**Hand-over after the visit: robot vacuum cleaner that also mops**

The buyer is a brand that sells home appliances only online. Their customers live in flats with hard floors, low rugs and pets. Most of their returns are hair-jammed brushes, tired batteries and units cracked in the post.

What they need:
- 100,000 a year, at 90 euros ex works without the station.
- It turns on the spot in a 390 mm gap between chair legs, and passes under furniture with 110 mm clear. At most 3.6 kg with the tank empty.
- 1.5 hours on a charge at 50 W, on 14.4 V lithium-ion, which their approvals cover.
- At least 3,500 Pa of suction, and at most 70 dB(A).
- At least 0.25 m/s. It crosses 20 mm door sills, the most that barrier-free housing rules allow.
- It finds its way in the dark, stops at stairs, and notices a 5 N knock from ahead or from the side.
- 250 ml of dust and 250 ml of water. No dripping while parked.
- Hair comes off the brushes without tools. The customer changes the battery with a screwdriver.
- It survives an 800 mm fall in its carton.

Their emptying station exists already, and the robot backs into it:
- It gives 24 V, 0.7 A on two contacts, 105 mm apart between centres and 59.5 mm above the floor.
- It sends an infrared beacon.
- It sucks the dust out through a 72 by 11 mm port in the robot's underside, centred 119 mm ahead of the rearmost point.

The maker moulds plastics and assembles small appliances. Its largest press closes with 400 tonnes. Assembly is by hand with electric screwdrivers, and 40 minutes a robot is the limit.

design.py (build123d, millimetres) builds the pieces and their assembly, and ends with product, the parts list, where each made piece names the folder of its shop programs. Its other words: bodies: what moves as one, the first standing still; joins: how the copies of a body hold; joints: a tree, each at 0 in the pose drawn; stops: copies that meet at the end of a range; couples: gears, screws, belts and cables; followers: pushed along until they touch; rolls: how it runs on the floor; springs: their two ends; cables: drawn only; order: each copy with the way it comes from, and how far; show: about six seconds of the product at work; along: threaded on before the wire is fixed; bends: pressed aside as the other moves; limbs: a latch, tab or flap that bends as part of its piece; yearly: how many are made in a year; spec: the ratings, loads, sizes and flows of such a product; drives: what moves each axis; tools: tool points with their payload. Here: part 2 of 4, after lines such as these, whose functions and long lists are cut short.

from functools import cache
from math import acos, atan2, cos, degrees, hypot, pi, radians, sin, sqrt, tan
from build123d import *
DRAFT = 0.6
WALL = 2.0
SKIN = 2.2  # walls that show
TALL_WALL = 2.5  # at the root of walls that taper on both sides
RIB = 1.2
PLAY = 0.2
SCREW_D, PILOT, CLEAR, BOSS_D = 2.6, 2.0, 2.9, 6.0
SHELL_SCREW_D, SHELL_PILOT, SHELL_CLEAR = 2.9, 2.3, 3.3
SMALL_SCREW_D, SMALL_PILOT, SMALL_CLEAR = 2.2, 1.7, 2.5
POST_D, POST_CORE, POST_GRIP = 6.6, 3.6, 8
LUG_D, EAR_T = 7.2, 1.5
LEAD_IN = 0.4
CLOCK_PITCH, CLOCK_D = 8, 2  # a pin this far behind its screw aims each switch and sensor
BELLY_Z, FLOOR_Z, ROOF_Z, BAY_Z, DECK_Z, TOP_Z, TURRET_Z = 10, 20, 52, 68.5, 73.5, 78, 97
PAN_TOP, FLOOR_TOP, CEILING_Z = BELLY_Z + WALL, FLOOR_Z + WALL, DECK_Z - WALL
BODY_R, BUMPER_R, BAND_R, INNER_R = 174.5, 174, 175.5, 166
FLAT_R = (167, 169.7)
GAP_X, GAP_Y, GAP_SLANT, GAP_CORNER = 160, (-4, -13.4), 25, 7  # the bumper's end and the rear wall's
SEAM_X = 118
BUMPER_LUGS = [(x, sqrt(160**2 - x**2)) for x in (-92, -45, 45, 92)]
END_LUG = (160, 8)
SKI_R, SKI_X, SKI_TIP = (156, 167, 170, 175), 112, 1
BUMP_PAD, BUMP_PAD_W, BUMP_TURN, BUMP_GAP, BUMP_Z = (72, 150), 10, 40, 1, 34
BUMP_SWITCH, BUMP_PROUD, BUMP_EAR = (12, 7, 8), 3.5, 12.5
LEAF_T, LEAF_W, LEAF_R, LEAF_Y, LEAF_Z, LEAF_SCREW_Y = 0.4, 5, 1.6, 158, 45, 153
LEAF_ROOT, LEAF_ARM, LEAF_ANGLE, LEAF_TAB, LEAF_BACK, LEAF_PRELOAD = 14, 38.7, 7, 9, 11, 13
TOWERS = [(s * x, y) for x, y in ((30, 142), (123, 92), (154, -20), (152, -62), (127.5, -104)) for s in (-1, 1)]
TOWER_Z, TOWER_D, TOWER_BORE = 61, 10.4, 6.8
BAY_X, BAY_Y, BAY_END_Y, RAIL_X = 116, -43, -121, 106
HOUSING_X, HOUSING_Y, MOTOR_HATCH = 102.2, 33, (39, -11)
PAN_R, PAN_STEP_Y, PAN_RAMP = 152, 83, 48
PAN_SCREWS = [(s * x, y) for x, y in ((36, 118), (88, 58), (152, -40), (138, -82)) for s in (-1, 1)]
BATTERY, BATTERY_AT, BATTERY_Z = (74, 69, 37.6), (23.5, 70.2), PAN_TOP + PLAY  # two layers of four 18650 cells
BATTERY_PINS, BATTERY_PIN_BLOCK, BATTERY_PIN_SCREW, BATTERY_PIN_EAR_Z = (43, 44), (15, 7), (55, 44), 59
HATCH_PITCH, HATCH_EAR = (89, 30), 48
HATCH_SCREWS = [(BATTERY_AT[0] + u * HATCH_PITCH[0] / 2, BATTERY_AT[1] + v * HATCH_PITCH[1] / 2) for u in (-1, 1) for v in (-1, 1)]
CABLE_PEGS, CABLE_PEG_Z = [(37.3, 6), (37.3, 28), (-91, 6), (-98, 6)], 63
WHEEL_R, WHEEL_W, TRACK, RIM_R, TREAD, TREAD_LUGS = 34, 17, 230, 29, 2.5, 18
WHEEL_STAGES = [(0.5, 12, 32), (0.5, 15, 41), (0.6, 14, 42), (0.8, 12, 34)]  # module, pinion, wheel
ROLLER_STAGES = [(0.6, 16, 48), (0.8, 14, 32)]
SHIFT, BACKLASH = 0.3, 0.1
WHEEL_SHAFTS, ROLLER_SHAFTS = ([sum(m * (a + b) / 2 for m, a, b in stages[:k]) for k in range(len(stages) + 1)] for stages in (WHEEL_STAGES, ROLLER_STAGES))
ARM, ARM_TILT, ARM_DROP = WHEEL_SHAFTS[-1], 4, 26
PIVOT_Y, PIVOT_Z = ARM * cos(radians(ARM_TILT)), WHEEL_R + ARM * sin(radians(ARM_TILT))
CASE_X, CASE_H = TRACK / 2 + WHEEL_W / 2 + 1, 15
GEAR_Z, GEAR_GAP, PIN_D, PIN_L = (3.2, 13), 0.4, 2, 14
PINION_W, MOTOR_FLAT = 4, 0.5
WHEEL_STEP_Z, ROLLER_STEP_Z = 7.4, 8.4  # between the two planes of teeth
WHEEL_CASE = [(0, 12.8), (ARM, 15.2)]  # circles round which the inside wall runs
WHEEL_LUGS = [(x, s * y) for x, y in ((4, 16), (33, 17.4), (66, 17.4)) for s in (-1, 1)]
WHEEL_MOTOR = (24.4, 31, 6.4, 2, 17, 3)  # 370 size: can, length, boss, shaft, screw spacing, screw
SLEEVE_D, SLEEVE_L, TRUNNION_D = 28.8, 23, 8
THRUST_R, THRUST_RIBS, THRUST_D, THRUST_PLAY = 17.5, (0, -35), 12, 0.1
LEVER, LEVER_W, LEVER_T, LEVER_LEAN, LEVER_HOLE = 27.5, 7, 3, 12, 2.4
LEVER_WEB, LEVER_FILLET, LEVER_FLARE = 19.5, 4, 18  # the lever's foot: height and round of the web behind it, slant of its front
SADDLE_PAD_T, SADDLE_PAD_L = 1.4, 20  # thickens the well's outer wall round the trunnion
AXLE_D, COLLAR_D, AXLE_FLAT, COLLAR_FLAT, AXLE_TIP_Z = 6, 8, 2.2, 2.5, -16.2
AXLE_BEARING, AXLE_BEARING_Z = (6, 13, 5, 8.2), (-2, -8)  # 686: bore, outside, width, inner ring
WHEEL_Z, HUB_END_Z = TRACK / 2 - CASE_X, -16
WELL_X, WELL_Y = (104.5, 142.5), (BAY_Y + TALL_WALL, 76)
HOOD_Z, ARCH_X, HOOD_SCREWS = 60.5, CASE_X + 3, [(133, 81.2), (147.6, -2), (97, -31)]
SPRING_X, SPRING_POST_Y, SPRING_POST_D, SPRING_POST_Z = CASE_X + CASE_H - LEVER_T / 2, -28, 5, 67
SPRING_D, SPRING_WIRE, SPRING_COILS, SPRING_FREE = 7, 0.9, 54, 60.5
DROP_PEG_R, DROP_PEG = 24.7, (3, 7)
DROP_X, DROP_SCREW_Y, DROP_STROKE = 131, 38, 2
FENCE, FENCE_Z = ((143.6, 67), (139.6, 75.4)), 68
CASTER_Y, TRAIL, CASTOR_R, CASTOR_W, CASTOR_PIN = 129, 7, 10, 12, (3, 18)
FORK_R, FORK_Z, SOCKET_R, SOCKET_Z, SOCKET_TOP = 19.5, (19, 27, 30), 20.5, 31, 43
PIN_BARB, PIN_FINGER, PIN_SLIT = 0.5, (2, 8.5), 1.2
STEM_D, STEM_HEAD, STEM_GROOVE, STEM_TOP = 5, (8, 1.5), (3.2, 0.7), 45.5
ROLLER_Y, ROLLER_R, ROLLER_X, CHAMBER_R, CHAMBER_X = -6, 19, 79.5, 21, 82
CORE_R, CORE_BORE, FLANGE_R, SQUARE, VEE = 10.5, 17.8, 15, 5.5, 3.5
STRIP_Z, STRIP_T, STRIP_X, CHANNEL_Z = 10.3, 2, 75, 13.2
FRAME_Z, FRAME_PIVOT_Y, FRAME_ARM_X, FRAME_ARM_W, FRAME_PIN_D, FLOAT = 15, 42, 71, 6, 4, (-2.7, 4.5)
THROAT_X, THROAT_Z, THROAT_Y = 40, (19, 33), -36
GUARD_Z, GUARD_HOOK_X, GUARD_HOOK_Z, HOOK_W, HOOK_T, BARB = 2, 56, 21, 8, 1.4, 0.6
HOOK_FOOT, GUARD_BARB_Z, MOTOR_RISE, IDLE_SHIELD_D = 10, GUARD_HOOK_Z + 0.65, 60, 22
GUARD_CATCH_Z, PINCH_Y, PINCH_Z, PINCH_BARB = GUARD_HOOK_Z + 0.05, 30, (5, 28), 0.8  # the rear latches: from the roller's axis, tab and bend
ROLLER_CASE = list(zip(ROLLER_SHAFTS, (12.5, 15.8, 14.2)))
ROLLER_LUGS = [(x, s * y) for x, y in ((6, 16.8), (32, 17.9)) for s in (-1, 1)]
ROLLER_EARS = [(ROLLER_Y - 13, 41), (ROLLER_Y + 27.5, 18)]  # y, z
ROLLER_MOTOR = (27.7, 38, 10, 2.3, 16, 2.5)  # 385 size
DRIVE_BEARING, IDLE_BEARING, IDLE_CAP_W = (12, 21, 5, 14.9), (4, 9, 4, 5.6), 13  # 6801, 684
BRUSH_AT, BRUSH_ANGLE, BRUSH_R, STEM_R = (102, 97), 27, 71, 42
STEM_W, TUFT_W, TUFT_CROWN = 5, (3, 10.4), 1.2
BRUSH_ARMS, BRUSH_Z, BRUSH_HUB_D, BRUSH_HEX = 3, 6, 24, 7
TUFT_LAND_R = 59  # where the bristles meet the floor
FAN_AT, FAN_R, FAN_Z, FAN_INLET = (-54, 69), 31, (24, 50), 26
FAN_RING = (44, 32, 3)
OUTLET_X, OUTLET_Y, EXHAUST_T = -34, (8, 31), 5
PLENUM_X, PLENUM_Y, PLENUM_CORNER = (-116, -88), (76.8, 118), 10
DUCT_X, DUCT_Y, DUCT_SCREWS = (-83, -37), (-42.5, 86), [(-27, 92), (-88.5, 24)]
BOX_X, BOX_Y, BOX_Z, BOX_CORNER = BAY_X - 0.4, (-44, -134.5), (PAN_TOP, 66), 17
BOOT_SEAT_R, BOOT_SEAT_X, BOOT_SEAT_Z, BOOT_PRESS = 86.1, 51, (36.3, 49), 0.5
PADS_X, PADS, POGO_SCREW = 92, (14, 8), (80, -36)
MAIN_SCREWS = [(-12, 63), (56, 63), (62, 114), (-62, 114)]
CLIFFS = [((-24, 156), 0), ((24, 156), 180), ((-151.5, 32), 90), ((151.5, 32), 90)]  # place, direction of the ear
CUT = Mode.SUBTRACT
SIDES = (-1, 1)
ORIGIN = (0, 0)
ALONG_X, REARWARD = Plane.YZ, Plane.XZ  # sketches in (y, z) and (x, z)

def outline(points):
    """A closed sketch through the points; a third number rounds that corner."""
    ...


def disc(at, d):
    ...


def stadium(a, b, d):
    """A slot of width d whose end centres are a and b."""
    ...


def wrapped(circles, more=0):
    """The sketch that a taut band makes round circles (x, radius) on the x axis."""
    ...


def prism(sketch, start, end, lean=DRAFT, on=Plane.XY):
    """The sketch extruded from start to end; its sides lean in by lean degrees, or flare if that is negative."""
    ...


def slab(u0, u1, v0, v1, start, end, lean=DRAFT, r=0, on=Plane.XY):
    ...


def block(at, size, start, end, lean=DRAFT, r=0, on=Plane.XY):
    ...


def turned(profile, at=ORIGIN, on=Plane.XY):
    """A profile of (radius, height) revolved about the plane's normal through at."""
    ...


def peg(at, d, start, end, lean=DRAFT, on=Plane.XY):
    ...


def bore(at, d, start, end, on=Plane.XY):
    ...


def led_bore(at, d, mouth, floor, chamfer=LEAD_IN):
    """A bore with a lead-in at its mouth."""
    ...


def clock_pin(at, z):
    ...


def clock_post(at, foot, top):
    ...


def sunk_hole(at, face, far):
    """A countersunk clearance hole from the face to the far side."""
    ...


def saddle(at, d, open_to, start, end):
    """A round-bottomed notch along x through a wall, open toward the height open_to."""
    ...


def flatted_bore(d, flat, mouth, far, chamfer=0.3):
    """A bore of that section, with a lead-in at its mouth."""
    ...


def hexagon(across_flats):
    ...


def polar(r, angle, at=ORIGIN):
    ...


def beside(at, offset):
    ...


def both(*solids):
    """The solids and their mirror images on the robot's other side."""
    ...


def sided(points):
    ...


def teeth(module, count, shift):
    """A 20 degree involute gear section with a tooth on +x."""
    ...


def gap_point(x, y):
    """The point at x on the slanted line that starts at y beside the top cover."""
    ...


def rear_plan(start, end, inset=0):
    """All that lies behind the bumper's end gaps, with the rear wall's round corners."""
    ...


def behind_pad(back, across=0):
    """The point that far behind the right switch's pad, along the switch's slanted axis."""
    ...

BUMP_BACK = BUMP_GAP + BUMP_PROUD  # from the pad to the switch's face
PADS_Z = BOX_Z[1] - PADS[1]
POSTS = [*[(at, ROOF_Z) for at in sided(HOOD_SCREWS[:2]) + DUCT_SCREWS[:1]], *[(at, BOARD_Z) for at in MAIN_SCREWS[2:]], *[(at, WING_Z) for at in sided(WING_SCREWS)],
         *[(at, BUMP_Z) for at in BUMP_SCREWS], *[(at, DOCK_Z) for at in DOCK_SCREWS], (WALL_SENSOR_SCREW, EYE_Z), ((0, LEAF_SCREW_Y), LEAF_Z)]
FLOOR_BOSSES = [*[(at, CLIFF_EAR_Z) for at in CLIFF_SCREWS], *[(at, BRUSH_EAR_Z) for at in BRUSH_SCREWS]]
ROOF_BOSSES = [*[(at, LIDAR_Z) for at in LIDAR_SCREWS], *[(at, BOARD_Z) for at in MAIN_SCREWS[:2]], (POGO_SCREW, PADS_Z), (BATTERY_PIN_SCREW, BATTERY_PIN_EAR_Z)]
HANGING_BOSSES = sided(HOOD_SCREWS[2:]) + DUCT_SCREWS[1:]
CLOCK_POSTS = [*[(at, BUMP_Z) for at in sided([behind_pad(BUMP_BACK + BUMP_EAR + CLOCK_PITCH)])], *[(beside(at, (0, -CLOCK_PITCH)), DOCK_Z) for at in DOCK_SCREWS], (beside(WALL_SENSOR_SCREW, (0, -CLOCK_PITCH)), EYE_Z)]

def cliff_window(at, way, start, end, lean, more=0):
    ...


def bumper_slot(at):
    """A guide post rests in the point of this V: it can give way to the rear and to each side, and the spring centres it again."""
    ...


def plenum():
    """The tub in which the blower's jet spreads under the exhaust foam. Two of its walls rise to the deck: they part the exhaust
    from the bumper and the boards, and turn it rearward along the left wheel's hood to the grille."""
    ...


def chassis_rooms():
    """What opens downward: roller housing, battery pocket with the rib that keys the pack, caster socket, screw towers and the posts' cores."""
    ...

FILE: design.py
def make_chassis():
    pivot = (PIVOT_Y, PIVOT_Z)
    pilot = lambda at: SMALL_PILOT if at in MAIN_SCREWS else PILOT
    with BuildPart() as part:
        # floor, with a lip on each side under the bumper's gap
        add([peg(ORIGIN, 2 * INNER_R, FLOOR_Z, FLOOR_TOP, 0), peg(ORIGIN, 2 * BODY_R, FLOOR_Z, FLOOR_TOP, 0) & rear_plan(FLOOR_Z, FLOOR_TOP)])
        add(both(bore(ORIGIN, 2 * FLAT_R[0] + 1, FLOOR_Z, FLOOR_TOP) & slab(SKI_X + 3, 180, gap_point(FLAT_R[0], GAP_Y[0])[1], 180, FLOOR_Z, FLOOR_TOP, 0)))
        add([slab(-BAY_X, BAY_X, -180, BAY_Y, FLOOR_Z, FLOOR_TOP, -DRAFT), slab(-SEAM_X - 0.5, SEAM_X + 0.5, -180, BAY_END_Y - 1, FLOOR_Z, FLOOR_TOP, 0)], mode=CUT)
        # roller housing, wheel wells, drawer bay, battery pocket, caster socket
        add(slab(-WELL_X[0] - 1, WELL_X[0] + 1, BAY_Y, HOUSING_Y + WALL, FLOOR_Z, ROOF_Z))
        add(both(prism(outline([(WELL_X[0] - TALL_WALL, BAY_Y), (WELL_X[1] + TALL_WALL, BAY_Y, 4), (WELL_X[1] + TALL_WALL, WELL_Y[1] + TALL_WALL, 5.5), (WELL_X[0] - TALL_WALL, WELL_Y[1] + TALL_WALL, 3)]), FLOOR_Z, ROOF_Z)))
        add(both(block((WELL_X[1] + TALL_WALL, PIVOT_Y), (2 * SADDLE_PAD_T, SADDLE_PAD_L), FLOOR_TOP, PIVOT_Z + TRUNNION_D / 2)))
        add(slab(-BAY_X - TALL_WALL, BAY_X + TALL_WALL, BAY_END_Y, WELL_Y[0], FLOOR_Z, BAY_Z))
        add(slab(-BAY_X, BAY_X, -180, BAY_Y, FLOOR_Z, BAY_Z, -DRAFT), mode=CUT)
        pocket = (BATTERY[0] + 1.2 + 2 * WALL, BATTERY[1] + 1.2 + 2 * WALL)
        add([block(BATTERY_AT, pocket, FLOOR_Z, ROOF_Z, r=4), block(BATTERY_AT, pocket, FLOOR_Z, PAN_TOP, r=4)])
        add([peg((0, CASTER_Y), 2 * (SOCKET_R + WALL), FLOOR_TOP, SOCKET_Z + WALL, 1), peg((0, CASTER_Y), STEM_D + 2 * SKIN, SOCKET_Z + WALL, SOCKET_TOP)])
        # towers, posts and bosses
        add([peg(at, TOWER_D, TOWER_Z + WALL, FLOOR_TOP, -DRAFT) for at in TOWERS] + [peg(at, POST_D, top, FLOOR_TOP, -DRAFT) for at, top in POSTS])
        add([peg(at, BOSS_D, top, FLOOR_TOP, -DRAFT) for at, top in FLOOR_BOSSES] + [peg(at, BOSS_D, top, ROOF_Z, -DRAFT) for at, top in ROOF_BOSSES]
            + [peg(at, BOSS_D, PAN_TOP, FLOOR_Z, -DRAFT) for at in PAN_SCREWS + HATCH_SCREWS])
        add([clock_post(at, FLOOR_TOP, top) for at, top in CLOCK_POSTS])
        add(slab(-LEAF_BACK / 2, LEAF_BACK / 2, LEAF_Y - SKIN - 0.1, LEAF_Y - 0.1, FLOOR_TOP, LEAF_Z - 3))
        add([block(ORIGIN, (4, 1.6), FLOOR_TOP, FLOOR_TOP + 10).moved(Location(polar(FAN_R + 2 + PLAY, a, FAN_AT), a)) for a in (0, 75, 225, 300)])
        add(plenum())
        add(both(block(ORIGIN, (10, 1.6), FLOOR_TOP, BUMP_Z).moved(Location(behind_pad(BUMP_BACK + BUMP_SWITCH[2] / 2), -BUMP_TURN))))
        add(both(*[block((FRAME_ARM_X + s * (FRAME_ARM_W / 2 + 1.3), FRAME_PIVOT_Y), (WALL, 10), FLOOR_Z, FRAME_Z - 2) for s in SIDES]))
        add([peg(at, 2.4, ROOF_Z, CABLE_PEG_Z) for at in CABLE_PEGS])
        add(chassis_rooms(), mode=CUT)
        add([peg(at, BOSS_D, ROOF_Z - WALL, ROOF_Z - POST_GRIP) for at in HANGING_BOSSES])
        # openings and notches
        add(both(slab(*WELL_X, *WELL_Y, FLOOR_Z, ROOF_Z, -DRAFT, 3)), mode=CUT)
        add(both(saddle(pivot, SLEEVE_D, ROOF_Z, WELL_X[0] - 4, WELL_X[0] + 3), saddle(pivot, TRUNNION_D + 0.3, ROOF_Z, WELL_X[1] - 1, WELL_X[1] + 4),
                 saddle((FRAME_PIVOT_Y, FRAME_Z), FRAME_PIN_D + 0.3, PAN_TOP, FRAME_ARM_X - 6, FRAME_ARM_X + 6)), mode=CUT)
        add([slab(MOTOR_HATCH[0], HOUSING_X - 0.4, MOTOR_HATCH[1], HOUSING_Y - 0.4, ROOF_Z - WALL, ROOF_Z, 0), block(BATTERY_PINS, beside(BATTERY_PIN_BLOCK, (2 * PLAY, 2 * PLAY)), ROOF_Z - WALL, ROOF_Z, 0, 1),
             slab(DUCT_X[0] - PLAY, DUCT_X[1] + PLAY, BAY_Y - 1, WELL_Y[0] + 1, ROOF_Z, BAY_Z, -DRAFT), block((PADS_X, BAY_Y + 1), (PADS[0] + 2 * PLAY, 6), PADS_Z, BAY_Z, -DRAFT)], mode=CUT)
        add([bore(FAN_AT, FAN_RING[1] + 1, FLOOR_Z, FLOOR_TOP), bore(BRUSH_AT, 14.4, FLOOR_Z, FLOOR_TOP), bore((0, CASTER_Y), STEM_D + PLAY, SOCKET_Z, SOCKET_TOP),
             *[cliff_window(at, way, FLOOR_Z, FLOOR_TOP, 0) for at, way in CLIFFS], *[bumper_slot(at) for at in BUMPER_LUGS + sided([END_LUG])]], mode=CUT)
        # screw holes
        add([turned([(0, TOWER_Z - WALL), (SHELL_CLEAR / 2, TOWER_Z - WALL), (SHELL_CLEAR / 2, TOWER_Z), (TOWER_BORE / 2, TOWER_Z), (TOWER_BORE / 2 + 0.4, TOWER_Z + WALL), (0, TOWER_Z + WALL)], at) for at in TOWERS], mode=CUT)
        add([*[bore(at, pilot(at), top - POST_GRIP, top) for at, top in POSTS], *[bore(at, PILOT, FLOOR_Z, top) for at, top in FLOOR_BOSSES], *[bore(at, pilot(at), ROOF_Z - WALL, top) for at, top in ROOF_BOSSES],
             *[bore(at, PILOT, ROOF_Z - POST_GRIP, ROOF_Z) for at in HANGING_BOSSES],
             *[bore(at, PILOT, PAN_TOP, FLOOR_Z + 0.5) for at in PAN_SCREWS + HATCH_SCREWS]], mode=CUT)
    return part.part


def hatch_plan(more=0):
    with BuildSketch() as sketch:
        with Locations(BATTERY_AT):
            RectangleRounded(BATTERY[0] + 4 + 2 * more, BATTERY[1] + 4 + 2 * more, 3.5 + more)
            RectangleRounded(HATCH_PITCH[0] + 9 + 2 * more, HATCH_EAR + 2 * more, 4 + more)
    return sketch.sketch


def pan_body(inset):
    """The belly: a ramp all round its front that rides over sills, full width beside the wheels, and flush with the rear wall."""
    low, ramp, level = BELLY_Z + (WALL if inset else 0), tan(radians(PAN_RAMP)), 1.3 * inset
    dish = lambda r: turned([(0, low), (r - level - (FLOOR_Z - low) * ramp, low), (r - level, FLOOR_Z), (0, FLOOR_Z)])
    rear = turned([(0, low), (BODY_R - 0.6 - inset, low, 0.5 if inset else 2), (BODY_R - inset, FLOOR_Z), (0, FLOOR_Z)])
    with BuildPart() as part:
        add(dish(PAN_R))
        add(dish(INNER_R) & slab(-190, 190, -60, PAN_STEP_Y - level, FLOOR_Z, low, PAN_RAMP))
        add(rear & rear_plan(FLOOR_Z, low, inset))
    return part.part


PAN_ROLLER_Y, PAN_WHEEL_Y = 24, (-37, 69)


@cache
def pan_openings():
    return [slab(-RAIL_X, RAIL_X, -180, BAY_Y, BELLY_Z, FLOOR_Z, -DRAFT), slab(-BAY_X, BAY_X, -180, BAY_Y, PAN_TOP, FLOOR_Z, -DRAFT),
            slab(-SEAM_X - 0.5, SEAM_X + 0.5, -180, BAY_END_Y - 1, PAN_TOP, FLOOR_Z, -DRAFT), slab(-CHAMBER_X - 9, HOUSING_X - 0.2, BAY_Y - 2, PAN_ROLLER_Y, BELLY_Z, FLOOR_Z, -DRAFT),
            *both(slab(*WELL_X, *PAN_WHEEL_Y, BELLY_Z, FLOOR_Z, -DRAFT, 3)), peg((0, CASTER_Y), 2 * SOCKET_R, BELLY_Z, FLOOR_Z, -DRAFT),
            peg(BRUSH_AT, 15, BELLY_Z, FLOOR_Z, -DRAFT), *[cliff_window(at, way, BELLY_Z, FLOOR_Z, -DRAFT) for at, way in CLIFFS[2:]], *[peg(at, TOWER_BORE + 0.4, BELLY_Z, FLOOR_Z, -DRAFT) for at in TOWERS]]


def make_bottom_cover():
    """The shell's screws are reached through it."""
    belly = pan_body(0)
    collars = [*both(slab(WELL_X[0] - WALL, WELL_X[1] + WALL, PAN_WHEEL_Y[0] - WALL, PAN_WHEEL_Y[1] + WALL, PAN_TOP, FLOOR_Z, r=5), slab(RAIL_X - 3, BAY_X + WALL, -127, BAY_Y + WALL, PAN_TOP, FLOOR_Z)),
               *[cliff_window(at, way, PAN_TOP, FLOOR_Z, DRAFT, 1.6) for at, way in CLIFFS[2:]], *[peg(at, TOWER_D + 0.6, PAN_TOP, FLOOR_Z) for at in TOWERS]]
    with BuildPart() as part:
        add(belly)
        add(pan_body(SKIN), mode=CUT)
        add([collar & belly for collar in collars])
        add(both(*[block((FRAME_ARM_X + s * (FRAME_ARM_W / 2 + 1.3), FRAME_PIVOT_Y), (WALL, 4), PAN_TOP, FRAME_Z - FRAME_PIN_D / 2 - 0.1) for s in SIDES]))
        for opening in pan_openings():
            add(opening, mode=CUT)
        add([prism(hatch_plan(PLAY), BELLY_Z, PAN_TOP, 0), *[sunk_hole(at, BELLY_Z, PAN_TOP) for at in PAN_SCREWS]], mode=CUT)
    return part.part


def make_battery_hatch():
    with BuildPart() as part:
        extrude(Plane.XY.offset(BELLY_Z) * hatch_plan(), amount=WALL)
        add([block(beside(BATTERY_AT, (0, y)), (60, RIB), PAN_TOP, BATTERY_Z) for y in (-20, 0, 20)])
        add([sunk_hole(at, BELLY_Z, PAN_TOP) for at in HATCH_SCREWS], mode=CUT)
    return part.part


# Gear cases and gears


def case_room(circles):
    return prism(wrapped(circles), CASE_H, WALL)


def gear_case(circles, lugs, pins, motor):
    """The open box of a spur gear train, with pads for its pins, lugs for its cover and the motor's holes."""
    grip = CASE_H - 7
    with BuildPart() as part:
        add([prism(wrapped(circles, WALL), CASE_H, 0), *[peg(at, BOSS_D + 0.4, CASE_H, 0) for at in lugs]])
        add(case_room(circles), mode=CUT)
        add([peg((x, 0), 5.4, WALL, GEAR_Z[0] - PLAY) for x in pins])
        add([*[bore((x, 0), PIN_D - 0.02, 1, GEAR_Z[0]) for x in pins], *[bore(at, PILOT, grip, CASE_H) for at in lugs], *[peg(at, 2.6, grip, 0, -DRAFT) for at in lugs]], mode=CUT)
        add([led_bore(ORIGIN, motor[2] + 0.1, 0, WALL, 0.3), *[bore((0, s * motor[4] / 2), motor[5] + 0.3, 0, WALL) for s in SIDES]], mode=CUT)
    return part.part


def gear_cover(circles, lugs, pins):
    with BuildPart() as part:
        add([prism(wrapped(circles, WALL), CASE_H, CASE_H + WALL, 0), *[bore(at, BOSS_D + 0.4, CASE_H, CASE_H + WALL) for at in lugs]])
        add(prism(wrapped(circles, -0.1), CASE_H, CASE_H - 1, 10))
        add(prism(wrapped(circles, -1.5), CASE_H, CASE_H - 1, -10), mode=CUT)
        add([peg((x, 0), 5.4, CASE_H, GEAR_Z[1] + PLAY) for x in pins])
        add([*[led_bore((x, 0), PIN_D + 0.1, GEAR_Z[1] + PLAY, CASE_H + PLAY) for x in pins], *[sunk_hole(at, CASE_H + WALL, CASE_H) for at in lugs]], mode=CUT)
    return part.part


LEVER_EYE, LEVER_PEG = (polar(r, 90 + ARM_TILT + LEVER_LEAN) for r in (LEVER, DROP_PEG_R))


def sleeve_room():
    return peg(ORIGIN, WHEEL_MOTOR[0] + PLAY, 0, -SLEEVE_L, -DRAFT)


def lever_plan():
    """The lever is also the arm's lower stop: its foot flares into the wall in front, and a web ties it to the screw lug behind."""
    way, half, lug = 90 + ARM_TILT + LEVER_LEAN, LEVER_W / 2, WHEEL_LUGS[1]
    rear, front = polar(half, way - 90, LEVER_EYE), polar(half, way + 90 - LEVER_FLARE, LEVER_EYE)
    toe, heel = polar(-LEVER, way - LEVER_FLARE, front), polar(BOSS_D / 2, degrees(atan2(lug[1], lug[0])), lug)
    with BuildSketch() as sketch:
        add(outline([LEVER_EYE, front, toe, ORIGIN, heel, (*polar(LEVER_WEB - LEVER, way, rear), LEVER_FILLET), rear]))
        add(disc(LEVER_EYE, LEVER_W))
        add([wrapped(WHEEL_CASE, WALL / 2), disc(lug, BOSS_D - 1)], mode=CUT)
    return sketch.sketch


def make_left_gear_case():
    """The wheel's suspension arm: it swings on its motor sleeve and carries the spring's lever, whose peg works the drop switch."""
    axle, (_, outside, width, _), (inner_z, outer_z) = (ARM, 0), AXLE_BEARING, AXLE_BEARING_Z
    with BuildPart() as part:
        add(gear_case(WHEEL_CASE, WHEEL_LUGS, WHEEL_SHAFTS[1:-1], WHEEL_MOTOR))
        add(peg(ORIGIN, SLEEVE_D, 0, -SLEEVE_L))
        # two ribs end at the well's inner wall, and take the side thrust
        add([slab(SLEEVE_D / 2 - 1, THRUST_R, -0.9, 0.9, 0, WELL_X[0] + THRUST_PLAY - CASE_X).rotate(Axis.Z, a) for a in THRUST_RIBS])
        add(sleeve_room(), mode=CUT)
        add(prism(lever_plan(), CASE_H, CASE_H - LEVER_T, 0))
        add(peg(LEVER_PEG, DROP_PEG[0], CASE_H - LEVER_T, CASE_H - LEVER_T - DROP_PEG[1]))
        add([peg(axle, outside + 2 * SKIN, 0, outer_z), peg(axle, outside + 2 * SKIN, WALL, inner_z + width)])
        add([led_bore(axle, outside - 0.08, inner_z + width, inner_z), led_bore(axle, outside - 0.08, outer_z, outer_z + width)], mode=CUT)
        add([bore(axle, outside - 2.4, outer_z, inner_z), bore(LEVER_EYE, LEVER_HOLE, 0, CASE_H)], mode=CUT)
    return part.part


def make_right_gear_case():
    with BuildPart() as part:
        mirror(make_left_gear_case(), about=Plane.XZ)
    return part.part


def make_wheel_gear_cover():
    """Its hollow trunnion has a shoulder for the side thrust, and goes on inside as a tube that keeps the pinion on the motor."""
    keeper = GEAR_Z[0] + PINION_W + GEAR_GAP
    with BuildPart() as part:
        add(gear_cover(WHEEL_CASE, WHEEL_LUGS, WHEEL_SHAFTS[1:-1]))
        add([peg(ORIGIN, TRUNNION_D, CASE_H + WALL, CASE_H + WALL + 4), peg(ORIGIN, 7.6, CASE_H, keeper), peg((ARM, 0), 14, CASE_H, GEAR_Z[1] + PLAY)])
        add(peg(ORIGIN, THRUST_D, CASE_H + WALL, WELL_X[1] - THRUST_PLAY - CASE_X))
        add([peg(ORIGIN, TRUNNION_D - 3.4, keeper, CASE_H + WALL + 2), peg((ARM, 0), 10.5, GEAR_Z[1] + PLAY, CASE_H)], mode=CUT)
    return part.part


def compound_gear(wheel, pinion, step, wheel_low):
    """A stage's wheel and the next stage's pinion in one piece; their teeth meet at the step between the two planes."""
    low, high = GEAR_Z
    face = step - GEAR_GAP / 2 if wheel_low else step + GEAR_GAP / 2
    back = low + 0.5 if wheel_low else face + 3.5
    hub, rim = pinion[0] * pinion[1] / 2 + 1.5, wheel[0] * wheel[2] / 2 - 2.5
    with BuildPart() as part:
        add(prism(teeth(wheel[0], wheel[2], -SHIFT), face, back, 0))
        add(prism(teeth(pinion[0], pinion[1], SHIFT), face, high if wheel_low else low, 0))
        add(peg(ORIGIN, 5, back, low if wheel_low else high))
        floor = back + (1.4 if wheel_low else -1.4)
        add(turned([(2.6, back), (max(rim, hub), back), (max(rim, hub) - 0.3, floor), (2.9, floor)]), mode=CUT)
        add(bore(ORIGIN, PIN_D + 0.15, low, high), mode=CUT)
    return part.part


def make_first_gear():
    return compound_gear(*WHEEL_STAGES[0:2], WHEEL_STEP_Z, True)


def make_second_gear():
    return compound_gear(*WHEEL_STAGES[1:3], WHEEL_STEP_Z, False)


def make_third_gear():
    return compound_gear(*WHEEL_STAGES[2:4], WHEEL_STEP_Z, True)


AXLE_GEAR_Z = WHEEL_STEP_Z + GEAR_GAP / 2


def make_axle_gear():
    module, _, count = WHEEL_STAGES[-1]
    with BuildPart() as part:
        add(prism(teeth(module, count, -SHIFT), AXLE_GEAR_Z, GEAR_Z[1], 0))
        add(turned([(7, GEAR_Z[1]), (10.5, GEAR_Z[1]), (10.2, GEAR_Z[1] - 3), (7.3, GEAR_Z[1] - 3)]), mode=CUT)
        add(flatted_bore(COLLAR_D - 0.04, COLLAR_FLAT, AXLE_GEAR_Z, GEAR_Z[1]), mode=CUT)
    return part.part


def make_wheel_pinion():
    """Pressed onto the flat of the motor's shaft."""
    with BuildPart() as part:
        add(prism(teeth(*WHEEL_STAGES[0][:2], SHIFT), 0, PINION_W, 0))
        add(flatted_bore(WHEEL_MOTOR[3] - 0.06, MOTOR_FLAT, 0, PINION_W), mode=CUT)
    return part.part


def make_roller_pinion():
    with BuildPart() as part:
        add(prism(teeth(*ROLLER_STAGES[0][:2], SHIFT), 0, PINION_W, 0))
        add(bore(ORIGIN, ROLLER_MOTOR[3] - 0.02, 0, PINION_W), mode=CUT)
    return part.part


AXLE_SHOULDER_Z, AXLE_CHAMFER, AXLE_THREAD = AXLE_BEARING_Z[0] + AXLE_BEARING[2], 0.4, (3, 2.5, 7, 9)  # M3, tap drill, thread and hole depth


def make_axle():
    """The wheel's washer is screwed against its tip, so that neither hub nor bearings are clamped."""
    r, c, (thread, drill, tapped, deep) = AXLE_D / 2, AXLE_CHAMFER, AXLE_THREAD
    with BuildPart() as part:
        add(turned([(thread / 2, AXLE_TIP_Z), (r - c, AXLE_TIP_Z), (r, AXLE_TIP_Z + c), (r, AXLE_SHOULDER_Z), (COLLAR_D / 2, AXLE_SHOULDER_Z), (COLLAR_D / 2, GEAR_Z[1] - c), (COLLAR_D / 2 - c, GEAR_Z[1]),
                    (0, GEAR_Z[1]), (0, AXLE_TIP_Z + deep + 0.75), (drill / 2, AXLE_TIP_Z + deep), (drill / 2, AXLE_TIP_Z + tapped), (thread / 2, AXLE_TIP_Z + tapped)]))
        add([slab(AXLE_FLAT, 5, -5, 5, AXLE_TIP_Z, AXLE_BEARING_Z[1] + 0.1, 0), slab(COLLAR_FLAT, 5, -5, 5, AXLE_GEAR_Z, GEAR_Z[1], 0)], mode=CUT)
    return part.part


def hub_rim(r):
    lean = WHEEL_W / 2 * tan(radians(DRAFT))
    return turned([(0, WHEEL_Z - WHEEL_W / 2), (r - lean, WHEEL_Z - WHEEL_W / 2), (r, WHEEL_Z), (r - lean, WHEEL_Z + WHEEL_W / 2), (0, WHEEL_Z + WHEEL_W / 2)])


def make_wheel_hub():
    web = (WHEEL_Z - WALL / 2, WHEEL_Z + WALL / 2)
    with BuildPart() as part:
        add(hub_rim(RIM_R))
        add([peg(ORIGIN, 2 * (RIM_R - WALL - PLAY), z, WHEEL_Z + s * WHEEL_W / 2, -1) for s, z in zip(SIDES, web)], mode=CUT)
        add([peg(ORIGIN, AXLE_D + 4.6, web[0], HUB_END_Z), bore(ORIGIN, AXLE_BEARING[3], web[1], AXLE_BEARING_Z[1])])
        add([slab(4.5, RIM_R - 1, -0.7, 0.7, web[0], HUB_END_Z + 1).rotate(Axis.Z, a) for a in range(0, 360, 60)])
        add(flatted_bore(AXLE_D + 0.04, AXLE_FLAT + 0.02, AXLE_BEARING_Z[1], HUB_END_Z), mode=CUT)
    return part.part


def make_tyre():
    """Two staggered rows of lugs."""
    pitch = 360 / TREAD_LUGS
    with BuildSketch() as lug:
        with BuildLine():
            Polyline(polar(WHEEL_R, -0.3 * pitch), polar(RIM_R + 1, -0.38 * pitch), polar(RIM_R + 1, 0.38 * pitch), polar(WHEEL_R, 0.3 * pitch))
            ThreePointArc(polar(WHEEL_R, -0.3 * pitch), (WHEEL_R, 0), polar(WHEEL_R, 0.3 * pitch))
        make_face()
    rows = [prism(lug.sketch, WHEEL_Z, WHEEL_Z + s * WHEEL_W / 2) for s in SIDES]
    with BuildPart() as part:
        add(hub_rim(WHEEL_R - TREAD))
        for row, start in zip(rows, (0, pitch / 2)):
            with PolarLocations(0, TREAD_LUGS, start):
                add(row)
        add(hub_rim(RIM_R), mode=CUT)
    return part.part


def on_arm(at):
    """Where a point of the left gear case lies at rest: y, z."""
    tilt = radians(ARM_TILT)
    return PIVOT_Y - at[0] * cos(tilt) - at[1] * sin(tilt), PIVOT_Z - at[0] * sin(tilt) + at[1] * cos(tilt)


HOOD_X = (WELL_X[0] - WALL - PLAY, WELL_X[1] + WALL + PLAY)


def hood_body(inset, low):
    arch_x = (HOOD_X[0] + inset, ARCH_X - inset)
    top = WHEEL_R + 1.3 + WALL - inset
    with BuildPart() as part:
        add(slab(HOOD_X[0] + inset, HOOD_X[1] - inset, WELL_Y[0] + inset, WELL_Y[1] + SKIN - inset, low, HOOD_Z - inset, r=5 - inset))
        add(bore((0, WHEEL_R), 2 * top, 95, 130, ALONG_X) & slab(*arch_x, -45, 45, low, DECK_Z))
    return part.part


def make_right_hood():
    """Closes the wheel well and the arm's saddles, stops the arm both ways, and carries its spring and switch."""
    swung = radians(ARM_DROP - LEVER_LEAN)
    slot_end = PIVOT_Y - (HOOD_Z - PIVOT_Z) * tan(swung) - LEVER_W / 2 / cos(swung)
    stop_y, stop_z = on_arm(WHEEL_LUGS[5])
    post, switch = (SPRING_X, SPRING_POST_Y), (DROP_X, DROP_SCREW_Y)
    with BuildPart() as part:
        add(hood_body(0, ROOF_Z))
        add([prism(stadium(at, (min(max(at[0], 106), 141), min(at[1], 74)), LUG_D), ROOF_Z, ROOF_Z + WALL, 0) for at in HOOD_SCREWS])
        add(hood_body(WALL, ROOF_Z), mode=CUT)
        add([block((HOOD_X[0] + 1.1, PIVOT_Y), (1.8, SLEEVE_D - 0.2), ROOF_Z, PIVOT_Z + 7), block((HOOD_X[1] - 1.1, PIVOT_Y), (1.8, TRUNNION_D), ROOF_Z, PIVOT_Z + 2.5)])
        add([bore((PIVOT_Y, PIVOT_Z), SLEEVE_D, 100, 106, ALONG_X), bore((PIVOT_Y, PIVOT_Z), TRUNNION_D + 0.3, 141, 146, ALONG_X)], mode=CUT)
        add([block((CASE_X + CASE_H - 4, stop_y), (8, WALL), HOOD_Z - WALL, stop_z + BOSS_D / 2 + 0.2), peg(post, SPRING_POST_D, SPRING_POST_Z, HOOD_Z, -DRAFT), peg(switch, BOSS_D, HOOD_Z - WALL, HOOD_Z - 6.7)])
        add(clock_pin(beside(switch, (0, -CLOCK_PITCH)), HOOD_Z))
        # a fence keeps the leads off the lever
        add(prism(stadium(*FENCE, RIB + PLAY), HOOD_Z, FENCE_Z))
        # the lever's slot, with a notch that its peg passes when the hood goes on
        add([slab(SPRING_X - LEVER_T / 2 - 1, SPRING_X + LEVER_T / 2 + 1, slot_end, PIVOT_Y + 11, HOOD_Z - WALL, HOOD_Z, 0),
             block((SPRING_X - 5, on_arm(LEVER_PEG)[0]), (DROP_PEG[1] + 1.6, DROP_PEG[0] + 1), HOOD_Z - WALL, HOOD_Z, 0)], mode=CUT)
        add([bore(post, PILOT, HOOD_Z - WALL, SPRING_POST_Z), bore(switch, PILOT, ROOF_Z, HOOD_Z), *[bore(at, CLEAR, ROOF_Z, ROOF_Z + WALL) for at in HOOD_SCREWS]], mode=CUT)
    return part.part


def make_left_hood():
    with BuildPart() as part:
        mirror(make_right_hood(), about=Plane.YZ)
    return part.part


EYE_Y, SPRING_Z = on_arm(LEVER_EYE)
SPRING_ENDS = (SPRING_POST_Y + SPRING_POST_D / 2, EYE_Y - LEVER_W / 2)


def make_wheel_spring():
    """A tension spring, hooked in the lever's eye and under the washer on the hood's post. Over its hooks it is stretched to 95 mm, and pulls 21 N:
    9.6 N of the 14 N on a wheel, so that the arm stays on its stop."""
    with BuildPart() as part:
        with BuildSketch():
            Circle(SPRING_D / 2)
            Circle(SPRING_D / 2 - SPRING_WIRE, mode=CUT)
        extrude(amount=SPRING_ENDS[1] - SPRING_ENDS[0])
    return part.part


# Caster


def cheeks(y, z, top):
    """Two plates that carry a roller's pin at y, z; their fronts are skids that lift it onto a sill."""
    low, high = z - 7.5, z + 16
    plate = outline([(y - 10, high), (y - 3.5, low, 2), (y + 5, low, 2), (y + 22.5, z + 4.5), (y + 23, high)])
    return both(prism(plate, CASTOR_W / 2, CASTOR_PIN[1] / 2 + 1, 0, ALONG_X) & slab(CASTOR_W / 2 + 0.3, CASTOR_PIN[1] / 2, y - 20, y + 25, top, low - 1))


def fork_room():
    return peg(ORIGIN, 2 * (FORK_R - 1.6), FORK_Z[0], FORK_Z[1] - WALL)


def pin_notches(reach):
    """Through both cheeks: the pin's seat, open downward, and the slits that free a barbed finger in front of it."""
    y, z, r, (thick, long) = -TRAIL, CASTOR_R, CASTOR_PIN[0] / 2, PIN_FINGER
    mouth = outline([(y - r + 0.1, z), (y - r - PLAY, z - 8), (y + r + 0.7, z - 8), (y + r - PIN_BARB, z - 1.6), (y + r - PIN_BARB, z)])
    return [bore((y, z), 2 * r - 0.06, -reach, reach, ALONG_X), prism(mouth, -reach, reach, 0, ALONG_X), slab(y + r - PIN_SLIT, y + r, z + 0.5, z + long, -reach, reach, 0, on=ALONG_X),
            slab(y + r + thick, y + r + thick + PIN_SLIT, z - 8, z + long, -reach, reach, 0, on=ALONG_X)]


def make_caster_fork():
    """The roller and its pin snap in from below, and pull out for cleaning."""
    rim, roof, hub = FORK_Z
    with BuildPart() as part:
        add([peg(ORIGIN, 2 * FORK_R, rim, roof), peg(ORIGIN, STEM_D + 2 * SKIN, roof, hub)])
        add(fork_room(), mode=CUT)
        add([cheek & peg(ORIGIN, 2 * FORK_R - 1.4, roof, 0) for cheek in cheeks(-TRAIL, CASTOR_R, roof - 1)])
        add([led_bore(ORIGIN, STEM_D - 0.06, roof - WALL, hub, 0.3), *pin_notches(CASTOR_PIN[1] / 2 + 1)], mode=CUT)
    return part.part


def make_caster_roller():
    half, hole, hub, rim = CASTOR_W / 2, CASTOR_PIN[0] / 2 + 0.1, 3.4, CASTOR_R - SKIN
    side = [(hole, half), (hub, half), (hub + 0.2, 1), (rim - 0.1, 1), (rim, half), (CASTOR_R - 0.2, half, 1)]
    with BuildPart() as part:
        add(turned([*side, (CASTOR_R, 0), *[(r, -z, *rest) for r, z, *rest in reversed(side)]]))
    return part.part


STEM_Z, CLIP_Z = FORK_Z[1] - WALL, SOCKET_TOP + PLAY


def make_caster_stem():
    r, (head, high), (groove, wide) = STEM_D / 2, STEM_HEAD, STEM_GROOVE
    with BuildPart() as part:
        add(turned([(0, STEM_Z - high), (head / 2, STEM_Z - high, 0.4), (head / 2, STEM_Z), (r, STEM_Z), (r, CLIP_Z), (groove / 2, CLIP_Z), (groove / 2, CLIP_Z + wide), (r, CLIP_Z + wide),
                    (r, STEM_TOP - 0.5), (r - 0.5, STEM_TOP), (0, STEM_TOP)]))
    return part.part


# Roller module

ROLLER_AT = (ROLLER_Y, ROLLER_R)
FRAME_X, GUARD_X = CHAMBER_X + WALL, CHAMBER_X + WALL - PLAY
FRAME_STOP_Z = ROOF_Z - WALL - (FRAME_PIVOT_Y - ROLLER_Y + 1) * sin(radians(FLOAT[1]))
MOTOR_AT = polar(ROLLER_SHAFTS[-1], MOTOR_RISE, ROLLER_AT)
ROLLER_CASE_PLANE = Plane((FRAME_X, *MOTOR_AT), x_dir=(0, *polar(-1, MOTOR_RISE)), z_dir=(1, 0, 0))
CASE_EARS = [tuple(ROLLER_CASE_PLANE.to_local_coords(Vector(FRAME_X, *at)))[:2] for at in ROLLER_EARS]
DRIVE_BEARING_Z = -2
HOOK_Y = CHAMBER_R + WALL + 1.4  # from the roller's axis to the inner face of the guard's hooks


def vault(r, x):
    """The round roof over the roller, on straight sides with draft."""
    lean = 3
    spring = [polar(r, a, ROLLER_AT) for a in (lean, 180 - lean)]
    spread = (spring[0][1] - FRAME_Z) * tan(radians(lean))
    with BuildSketch() as section:
        with BuildLine():
            ThreePointArc(spring[0], polar(r, 90, ROLLER_AT), spring[1])
            Polyline(spring[1], (spring[1][0] - spread, FRAME_Z), (spring[0][0] + spread, FRAME_Z), spring[0])
        make_face()
    return prism(section.sketch, -100, 100, 0, ALONG_X) & slab(-x, x, -50, 40, FRAME_Z, ROOF_Z)


def frame_rooms():
    return [vault(CHAMBER_R, CHAMBER_X + 0.1), saddle(ROLLER_AT, DRIVE_BEARING[1] + 2 * WALL + 0.4, FRAME_Z, CHAMBER_X - 1, FRAME_X + 1),
            slab(-FRAME_X - 1, -CHAMBER_X + 1, ROLLER_Y - IDLE_CAP_W / 2 - 0.05, ROLLER_Y + IDLE_CAP_W / 2 + 0.05, ROLLER_R + IDLE_CAP_W / 2 + 0.05, FRAME_Z, -DRAFT)]


def throat(more, start, end, lean):
    return slab(-THROAT_X - more, THROAT_X + more, THROAT_Z[0] - more, THROAT_Z[1] + more, -start, -end, lean, 2 + more, REARWARD)

def make_roller_frame():
    (rear_y, rear_z), (front_y, front_z) = ROLLER_EARS
    tab_y = FRAME_PIVOT_Y + (FRAME_Z - PAN_TOP) / sin(radians(FLOAT[0]))
    root, tip, half = ROLLER_Y + CHAMBER_R, FRAME_PIVOT_Y + 3, FRAME_PIN_D / 2
    arm = outline([(root, FRAME_Z), (root + 3, FRAME_Z), (root + 6, FRAME_Z - half), (tip - 0.2, FRAME_Z - half, 1), (tip, FRAME_Z), (tip - 0.2, FRAME_Z + half, 1), (root, FRAME_Z + half + 0.8)])
    with BuildPart() as part:
        add(vault(CHAMBER_R + WALL, FRAME_X))
        add(throat(WALL, THROAT_Y, ROLLER_Y - 8, -DRAFT))
        # bosses for the gear case, trailing arms with their pins, eyes for the guard's hooks
        add([slab(FRAME_X - 8, FRAME_X, rear_y - 2.6, rear_y + 2.6, rear_z + 3, 30, 0, 0) & slab(70, 90, rear_y - 2.8, rear_y + 2.8, 30, rear_z + 3, 2),
             slab(FRAME_X - 8, FRAME_X, ROLLER_Y + CHAMBER_R + 1, front_y + 3, FRAME_Z, front_z + 3)])
        add(both(prism(arm, FRAME_ARM_X - FRAME_ARM_W / 2, FRAME_ARM_X + FRAME_ARM_W / 2, 0, ALONG_X),
                 bore((FRAME_PIVOT_Y, FRAME_Z), FRAME_PIN_D - 0.1, FRAME_ARM_X - 5.6, FRAME_ARM_X + 5.6, ALONG_X)))
        # stops: a pip under the roof, and a tab over the bottom cover
        add([peg((0, ROLLER_Y), 4, ROLLER_R + CHAMBER_R + 1, FRAME_STOP_Z), slab(-FRAME_X - 12, -CHAMBER_X - 1, tab_y, tab_y + 7, FRAME_Z, FRAME_Z + 2.5)])
        for s, reach in ((1, HOOK_Y + HOOK_T + 0.4), (-1, PINCH_Y)):
            eye, window = (sorted(ROLLER_Y + s * y for y in span) for span in ((HOOK_Y - 2.3, reach + 2), (HOOK_Y - 1, reach)))
            add(both(slab(GUARD_HOOK_X - HOOK_W / 2 - 2.3, GUARD_HOOK_X + HOOK_W / 2 + 2.3, *eye, FRAME_Z, GUARD_HOOK_Z)))
            add(both(slab(GUARD_HOOK_X - HOOK_W / 2 - 0.3, GUARD_HOOK_X + HOOK_W / 2 + 0.3, *window, FRAME_Z, GUARD_HOOK_Z, -DRAFT)), mode=CUT)
        for room in frame_rooms():
            add(room, mode=CUT)
        add([throat(0, THROAT_Y, ROLLER_Y, DRAFT), *[bore(at, PILOT, FRAME_X - 7, FRAME_X + 1, ALONG_X) for at in ROLLER_EARS]], mode=CUT)
    return part.part


def make_roller_gear_case():
    output, (_, outside, width, _) = (ROLLER_SHAFTS[-1], 0), DRIVE_BEARING
    with BuildPart() as part:
        add(gear_case(ROLLER_CASE, ROLLER_LUGS, ROLLER_SHAFTS[1:-1], ROLLER_MOTOR))
        add([prism(stadium(at, (at[0], at[1] / 2), LUG_D - 0.8), 0, WALL, 0) for at in CASE_EARS])
        add([peg(output, outside + 2 * WALL, 0, DRIVE_BEARING_Z - 1), peg(output, outside + 2 * WALL, WALL, DRIVE_BEARING_Z + width)])
        add([led_bore(output, outside - 0.09, DRIVE_BEARING_Z + width, DRIVE_BEARING_Z), bore(output, outside - 3, DRIVE_BEARING_Z - 1, DRIVE_BEARING_Z), *[bore(at, CLEAR, 0, WALL) for at in CASE_EARS]], mode=CUT)
    return part.part


def make_roller_gear_cover():
    output = (ROLLER_SHAFTS[-1], 0)
    with BuildPart() as part:
        add(gear_cover(ROLLER_CASE, ROLLER_LUGS, ROLLER_SHAFTS[1:-1]))
        add(peg(output, 6.4, CASE_H, GEAR_Z[1] + PLAY))
        add(led_bore(output, 3.15, GEAR_Z[1] + PLAY, CASE_H + 1), mode=CUT)
    return part.part


def make_roller_gear():
    return compound_gear(*ROLLER_STAGES, ROLLER_STEP_Z, False)


def diamond(side, r):
    with BuildSketch() as sketch:
        RectangleRounded(side, side, r, rotation=45)
    return sketch.sketch


def make_drive_gear():
    """Runs in the drive bearing, and takes the roller's square end in a flared socket, out of which it can be tilted."""
    (module, _, count), top, socket = ROLLER_STAGES[-1], ROLLER_STEP_Z - GEAR_GAP / 2, 6
    journal = DRIVE_BEARING[0] / 2 + 0.04
    with BuildPart() as part:
        add(prism(teeth(module, count, -SHIFT), GEAR_Z[0], top, 0))
        add(turned([(0, DRIVE_BEARING_Z), (journal - LEAD_IN, DRIVE_BEARING_Z), (journal, DRIVE_BEARING_Z + LEAD_IN), (journal, GEAR_Z[0]), (0, GEAR_Z[0])]))
        add([bore(ORIGIN, DRIVE_BEARING[3] - 0.4, GEAR_Z[0] - PLAY, GEAR_Z[0]), peg(ORIGIN, 3.9, top, GEAR_Z[1]), bore(ORIGIN, 3, GEAR_Z[1], CASE_H + 0.5)])
        add([turned([(6, top), (9.8, top), (9.5, top - 2.8), (6.3, top - 2.8)]), prism(diamond(SQUARE + 1.5, 1), DRIVE_BEARING_Z, socket, 4)], mode=CUT)
    return part.part


def vee(width, length):
    """The V along which a blade or bristle row stands."""
    end = -VEE + 2 * VEE * length / STRIP_X
    return outline([(-length, end - width / 2), (0, -VEE - width / 2), (length, end - width / 2), (length, end + width / 2), (0, -VEE + width / 2), (-length, end + width / 2)])


def core_bore():
    """From the open end, and on as a pin into the square."""
    end = ROLLER_X - WALL
    narrow = CORE_BORE / 2 - (2 * end - 6) * tan(radians(DRAFT))
    return turned([(0, -end), (CORE_BORE / 2, -end), (CORE_BORE / 2, 6 - end), (narrow, end), (1.4, end), (1.2, end + 10), (0, end + 10)], on=ALONG_X)


def make_roller_core():
    end = ROLLER_X - WALL
    with BuildPart() as part:
        add([bore(ORIGIN, 2 * CORE_R, -end, end, ALONG_X), turned([(0, end - 0.3), (FLANGE_R, end), (FLANGE_R, ROLLER_X - 0.3), (0, ROLLER_X)], on=ALONG_X)])
        add(prism(diamond(SQUARE, 0.6), end, FRAME_X + 5.5, 0, ALONG_X))
        add([prism(vee(STRIP_T + 2.8, STRIP_X + 1.2), CORE_R - 2.4, CHANNEL_Z).rotate(Axis.X, a) for a in range(0, 360, 90)])
        add([prism(vee(STRIP_T + 0.1, STRIP_X + 0.1), STRIP_Z, CHANNEL_Z, 0).rotate(Axis.X, a) for a in range(0, 360, 90)], mode=CUT)
        add(core_bore(), mode=CUT)
    return part.part


def make_roller_plug():
    """Closes the core's open end and carries the idle bearing, which pulls off with its cap for cleaning; z runs outward from the core's end."""
    seat = CHAMBER_X - ROLLER_X + WALL
    with BuildPart() as part:
        add(turned([(0, 2.6), (1.2, 2.6), (1.3, 0), (CORE_BORE / 2 - 1.7, 0), (CORE_BORE / 2 - 1.6, -3), (CORE_BORE / 2 - 0.4, -3), (CORE_BORE / 2 - 0.05, -2.6), (CORE_BORE / 2 - 0.05, 0), (FLANGE_R, 0), (FLANGE_R, WALL),
                    (IDLE_BEARING[3] / 2, WALL), (IDLE_BEARING[3] / 2 - 0.1, seat), (IDLE_BEARING[0] / 2 + 0.015, seat), (IDLE_BEARING[0] / 2 + 0.015, seat + 3.6), (1.6, seat + 4), (0, seat + 4)]))
    return part.part


def make_roller_cap():
    """Holds the idle bearing in the frame's notch, and shields it from hair; z runs outward from the chamber's end."""
    with BuildPart() as part:
        add([bore(ORIGIN, IDLE_SHIELD_D, -1.6, -PLAY), block(ORIGIN, (IDLE_CAP_W, IDLE_CAP_W), -PLAY, 6, r=2.5)])
        add([peg(ORIGIN, IDLE_BEARING[1] + 0.04, 1.2, -1.6, -4), bore(ORIGIN, IDLE_BEARING[1] + 0.04, 1.2, IDLE_BEARING[2]), peg(ORIGIN, IDLE_BEARING[1] - 2, IDLE_BEARING[2], IDLE_BEARING[2] + 0.6, 10)], mode=CUT)
    return part.part


def make_roller_blade():
    with BuildPart() as part:
        add(prism(vee(STRIP_T, STRIP_X), STRIP_Z, ROLLER_R, 0))
        add(bore(ORIGIN, 2 * ROLLER_R - 0.4, -ROLLER_X, ROLLER_X, ALONG_X), mode=Mode.INTERSECT)
    return part.part


def make_bristle_row():
    with BuildPart() as part:
        add(prism(vee(STRIP_T, STRIP_X), STRIP_Z, ROLLER_R, 0))
        add(bore(ORIGIN, 2 * ROLLER_R, -ROLLER_X, ROLLER_X, ALONG_X), mode=Mode.INTERSECT)
        add([slab(x - 0.6, x + 0.6, -8, 8, CHANNEL_Z + 0.5, ROLLER_R, 0) for x in range(5 - STRIP_X, STRIP_X, 5)], mode=CUT)
    return part.part


def guard_body(inset):
    half, low = CHAMBER_R + WALL + 0.2 - inset, GUARD_Z + inset
    section = outline([(ROLLER_Y - half, FRAME_Z), (ROLLER_Y - half + 0.4, low, 2.5 - inset), (ROLLER_Y + 14 - inset / 2, low, 4), (ROLLER_Y + half - 0.2, PAN_TOP + inset / 2, 4), (ROLLER_Y + half, FRAME_Z)])
    return prism(section, -100, 100, 0, ALONG_X) & slab(inset - GUARD_X, GUARD_X - inset, -40, 30, FRAME_Z, 0)


def guard_rooms():
    return [guard_body(WALL - PLAY), saddle(ROLLER_AT, DRIVE_BEARING[1] + 2 * WALL + 0.4, ROLLER_R + 1, CHAMBER_X - 1.4, FRAME_X + 1),
            slab(-FRAME_X - 1, -CHAMBER_X + 1, ROLLER_Y - IDLE_CAP_W / 2 - 0.05, ROLLER_Y + IDLE_CAP_W / 2 + 0.05, ROLLER_R - IDLE_CAP_W / 2 - 0.05, FRAME_Z, -DRAFT)]


def at_guard_hook(section, side):
    """A section (outward from the roller's axis, z) at both hooks of the front or the rear side."""
    flanks = [block((GUARD_HOOK_X, ROLLER_Y), (HOOK_W, 4 * PINCH_Y), FRAME_Z, z, lean) for z, lean in ((0, 0), (ROOF_Z, DRAFT))]
    return both(prism(outline([(ROLLER_Y + side * y, *rest) for y, *rest in section]), 0, GUARD_X, 0, ALONG_X) & (flanks[0] + flanks[1]))


def make_roller_guard():
    """Its front is a ramp for sills. All four barbs have square backs: two fingers pinch the tabs of the rear latches, and it swings down off the front hooks."""
    foot, back, tip, catch, (tab, bend) = HOOK_FOOT, HOOK_Y + HOOK_T + 0.1, GUARD_BARB_Z + 3, GUARD_CATCH_Z, PINCH_Z
    root = [(HOOK_Y - 1.15, foot + 1.6), (HOOK_Y - 1.25, FRAME_Z), (CHAMBER_R - 1, FRAME_Z), (CHAMBER_R - 1, foot)]
    hook = [(back - 0.2, foot, 2), (back, catch), (back + BARB + 0.3, catch), (back + BARB + 0.3, GUARD_BARB_Z), (HOOK_Y + 1, tip), (HOOK_Y + 0.25, tip), (HOOK_Y, foot + 1.6)]
    latch = [(back - 0.3, foot, 1.5), (back, bend, 1), (PINCH_Y - 1.9, bend, 1), (PINCH_Y - 1.5, tab), (PINCH_Y - 0.4, tab), (PINCH_Y - 0.2, catch), (PINCH_Y + PINCH_BARB, catch), (PINCH_Y + PINCH_BARB, GUARD_BARB_Z),
             (PINCH_Y - 0.15, tip), (PINCH_Y - 0.25, bend + 1.6, 2.2), (HOOK_Y + 0.1, bend + 1.6, 2.2), (HOOK_Y - 0.1, foot + 1.6)]
    with BuildPart() as part:
        add(guard_body(0))
        add(at_guard_hook(hook + root, 1) + at_guard_hook(latch + root, -1))
        for room in guard_rooms():
            add(room, mode=CUT)
        add(slab(-ROLLER_X - 0.5, ROLLER_X + 0.5, ROLLER_Y - 13, ROLLER_Y + 13, GUARD_Z, GUARD_Z + 3, 0, 2), mode=CUT)
    return part.part


LIP = (156, 11, 1)


def flat_piece(size, r, hole=None):
    """Cut from sheet: length, width, thickness."""
    with BuildPart() as part:
        with BuildSketch():
            RectangleRounded(*size[:2], r)
            if hole:
                RectangleRounded(*hole, r, mode=CUT)
        extrude(amount=size[2])
    return part.part


def make_scraper_lip():
    return flat_piece(LIP, 1)


BOOT_T, BOOT_STRETCH, BOOT_Y = 1.2, 0.45, (THROAT_Y + 5, THROAT_Y - 1, THROAT_Y - 5, BOX_Y[0] - 0.8)
BOOT_FLARE = [(0, 0, 0), (0, 0, 0), (2.3, 3, 5.1), (4.5, 0.5, 10)]  # at each of these: sideways, downward, upward


def swing_room(r):
    """The cylinder of that radius about the roller frame's pivot."""
    return bore((FRAME_PIVOT_Y, FRAME_Z), 2 * r, -BOOT_SEAT_X - 5, BOOT_SEAT_X + 5, ALONG_X)


def boot_body(inset):
    """A sleeve on the throat, and a lip that flares against the drawer; a fold keeps its lower side soft."""
    more = WALL - BOOT_STRETCH + BOOT_T - inset
    section = lambda y, wide, low, high: REARWARD.offset(-y) * outline([(u * (THROAT_X + more + wide), z, 2 + more + wide) for u, z in
                                                                        ((-1, THROAT_Z[0] - more - low), (1, THROAT_Z[0] - more - low), (1, THROAT_Z[1] + more + high), (-1, THROAT_Z[1] + more + high))])
    with BuildPart() as part:
        loft([section(y, *flared) for y, flared in zip(BOOT_Y, BOOT_FLARE)], ruled=True)
    return part.part


def make_throat_boot():
    """Its lip and the drawer's seat are both curved about the frame's pivot, so that the lip stays pressed as the frame floats."""
    with BuildPart() as part:
        add(boot_body(0))
        add(boot_body(BOOT_T), mode=CUT)
        add(swing_room(BOOT_SEAT_R + BOOT_PRESS), mode=Mode.INTERSECT)
    return part.part


# Side brush

BRUSH_SEAT_Z, BRUSH_TOP = 7, 11.5
BRUSH_NECK_D, BRUSH_KNOB_D, BRUSH_LIP = 4.2, 4.8, 1  # the hub's lip snaps over the spindle's knob
TUFT_ROOT = 5


def tuft_droop(r):
    """The height of the free bristles' underside."""
    return (BRUSH_Z - 1) * (TUFT_LAND_R - r) / (TUFT_LAND_R - STEM_R - 1)


def make_tuft(free=False):
    """A flared bunch of bristles along x. Free, its tip stands 3.8 mm under the floor; in use its last 12 mm lie bent on the floor."""
    with BuildSketch() as plan:
        with BuildLine():
            ends = [(BRUSH_R - TUFT_CROWN, s * TUFT_W[1] / 2) for s in SIDES]
            for s, end in zip(SIDES, ends):
                Line((STEM_R - TUFT_ROOT, s * TUFT_W[0] / 2), (STEM_R + 6, s * TUFT_W[0] / 2))
                TangentArc((STEM_R + 6, s * TUFT_W[0] / 2), end, tangent=(1, 0))
            Line((STEM_R - TUFT_ROOT, -TUFT_W[0] / 2), (STEM_R - TUFT_ROOT, TUFT_W[0] / 2))
            ThreePointArc(ends[0], (BRUSH_R, 0), ends[1])
        make_face()
    end, thin = BRUSH_R + 1, 1.1
    tip = [(end, tuft_droop(end)), (end, tuft_droop(end) + thin)] if free else [(TUFT_LAND_R, 0, 20), (end, 0), (end, thin), (TUFT_LAND_R + 0.5, thin + 0.3, 20)]
    side = outline([(STEM_R - TUFT_ROOT, BRUSH_Z - 1), (STEM_R + 1, BRUSH_Z - 1), *tip, (STEM_R + 1, BRUSH_Z + 1), (STEM_R - TUFT_ROOT, BRUSH_Z + 1)])
    with BuildPart() as part:
        extrude(plan.sketch, amount=BELLY_Z, both=True)
        add(prism(side, -10, 10, 0, REARWARD), mode=Mode.INTERSECT)
    return part.part


ARM_ANGLES = [360 * k / BRUSH_ARMS for k in range(BRUSH_ARMS)]


def make_side_brush():
    r, low, high = BRUSH_HUB_D / 2, BRUSH_Z - WALL, BRUSH_Z + WALL
    with BuildPart() as part:
        # dished hub with a hexagon socket
        add(turned([(0, BRUSH_SEAT_Z - BRUSH_LIP), (3.2, BRUSH_SEAT_Z - BRUSH_LIP), (3.4, 3.2), (r - 3, 3.2, 2), (r, BRUSH_Z), (r - 0.2, high + 0.4), (r - 2, high + 0.4), (r - 3.5, BRUSH_Z), (6, BRUSH_Z), (5.8, BRUSH_TOP), (0, BRUSH_TOP)]))
        with PolarLocations(0, BRUSH_ARMS):
            add([slab(r - 2, STEM_R, -STEM_W / 2, STEM_W / 2, BRUSH_Z, z, 1) for z in (low, high)])
        add([prism(hexagon(BRUSH_HEX + 0.1), BRUSH_SEAT_Z, BRUSH_TOP), bore(ORIGIN, BRUSH_NECK_D + 0.1, low, BRUSH_SEAT_Z)], mode=CUT)
        with PolarLocations(0, BRUSH_ARMS):
            add(make_tuft(), mode=CUT)
    return part.part


# Air path

DUCT_MID = sum(DUCT_X) / 2


def duct_bore():
    return slab(DUCT_X[0] + 1.7, DUCT_X[1] - 1.7, ROOF_Z + 1.4, BAY_Z - 1.4, -DUCT_Y[0], WALL - DUCT_Y[1], r=2.5, on=REARWARD)


def make_duct():
    with BuildPart() as part:
        add(slab(*DUCT_X, *DUCT_Y, ROOF_Z, BAY_Z))
        fillet(part.faces().sort_by(Axis.Z)[-1].edges().sort_by(Axis.Y)[1:], 2.5)
        add([bore(FAN_AT, FAN_RING[0] + 2, ROOF_Z, ROOF_Z + WALL), prism(stadium(DUCT_SCREWS[0], FAN_AT, LUG_D), ROOF_Z, ROOF_Z + WALL, 0),
             prism(stadium(DUCT_SCREWS[1], (DUCT_MID, DUCT_SCREWS[1][1]), LUG_D), ROOF_Z, ROOF_Z + WALL, 0)])
        add(prism(stadium((DUCT_X[1] - 1, DUCT_Y[1] - 1), beside(DUCT_SCREWS[0], (-3.2, -2)), 1.6), ROOF_Z + WALL, ROOF_Z + 8))
        # a fin carries the exhaust's screen on over the blower's snout
        add(prism(stadium((DUCT_X[0] + 1, DUCT_Y[1] - 1), (PLENUM_X[1] + 1.4, FAN_AT[1] + OUTLET_Y[1] - 1), 1.6), ROOF_Z, ROOF_Z + 9))
        add([duct_bore(), bore(FAN_AT, FAN_INLET, ROOF_Z, ROOF_Z + 5), *[bore(at, CLEAR, ROOF_Z, ROOF_Z + WALL) for at in DUCT_SCREWS]], mode=CUT)
    return part.part
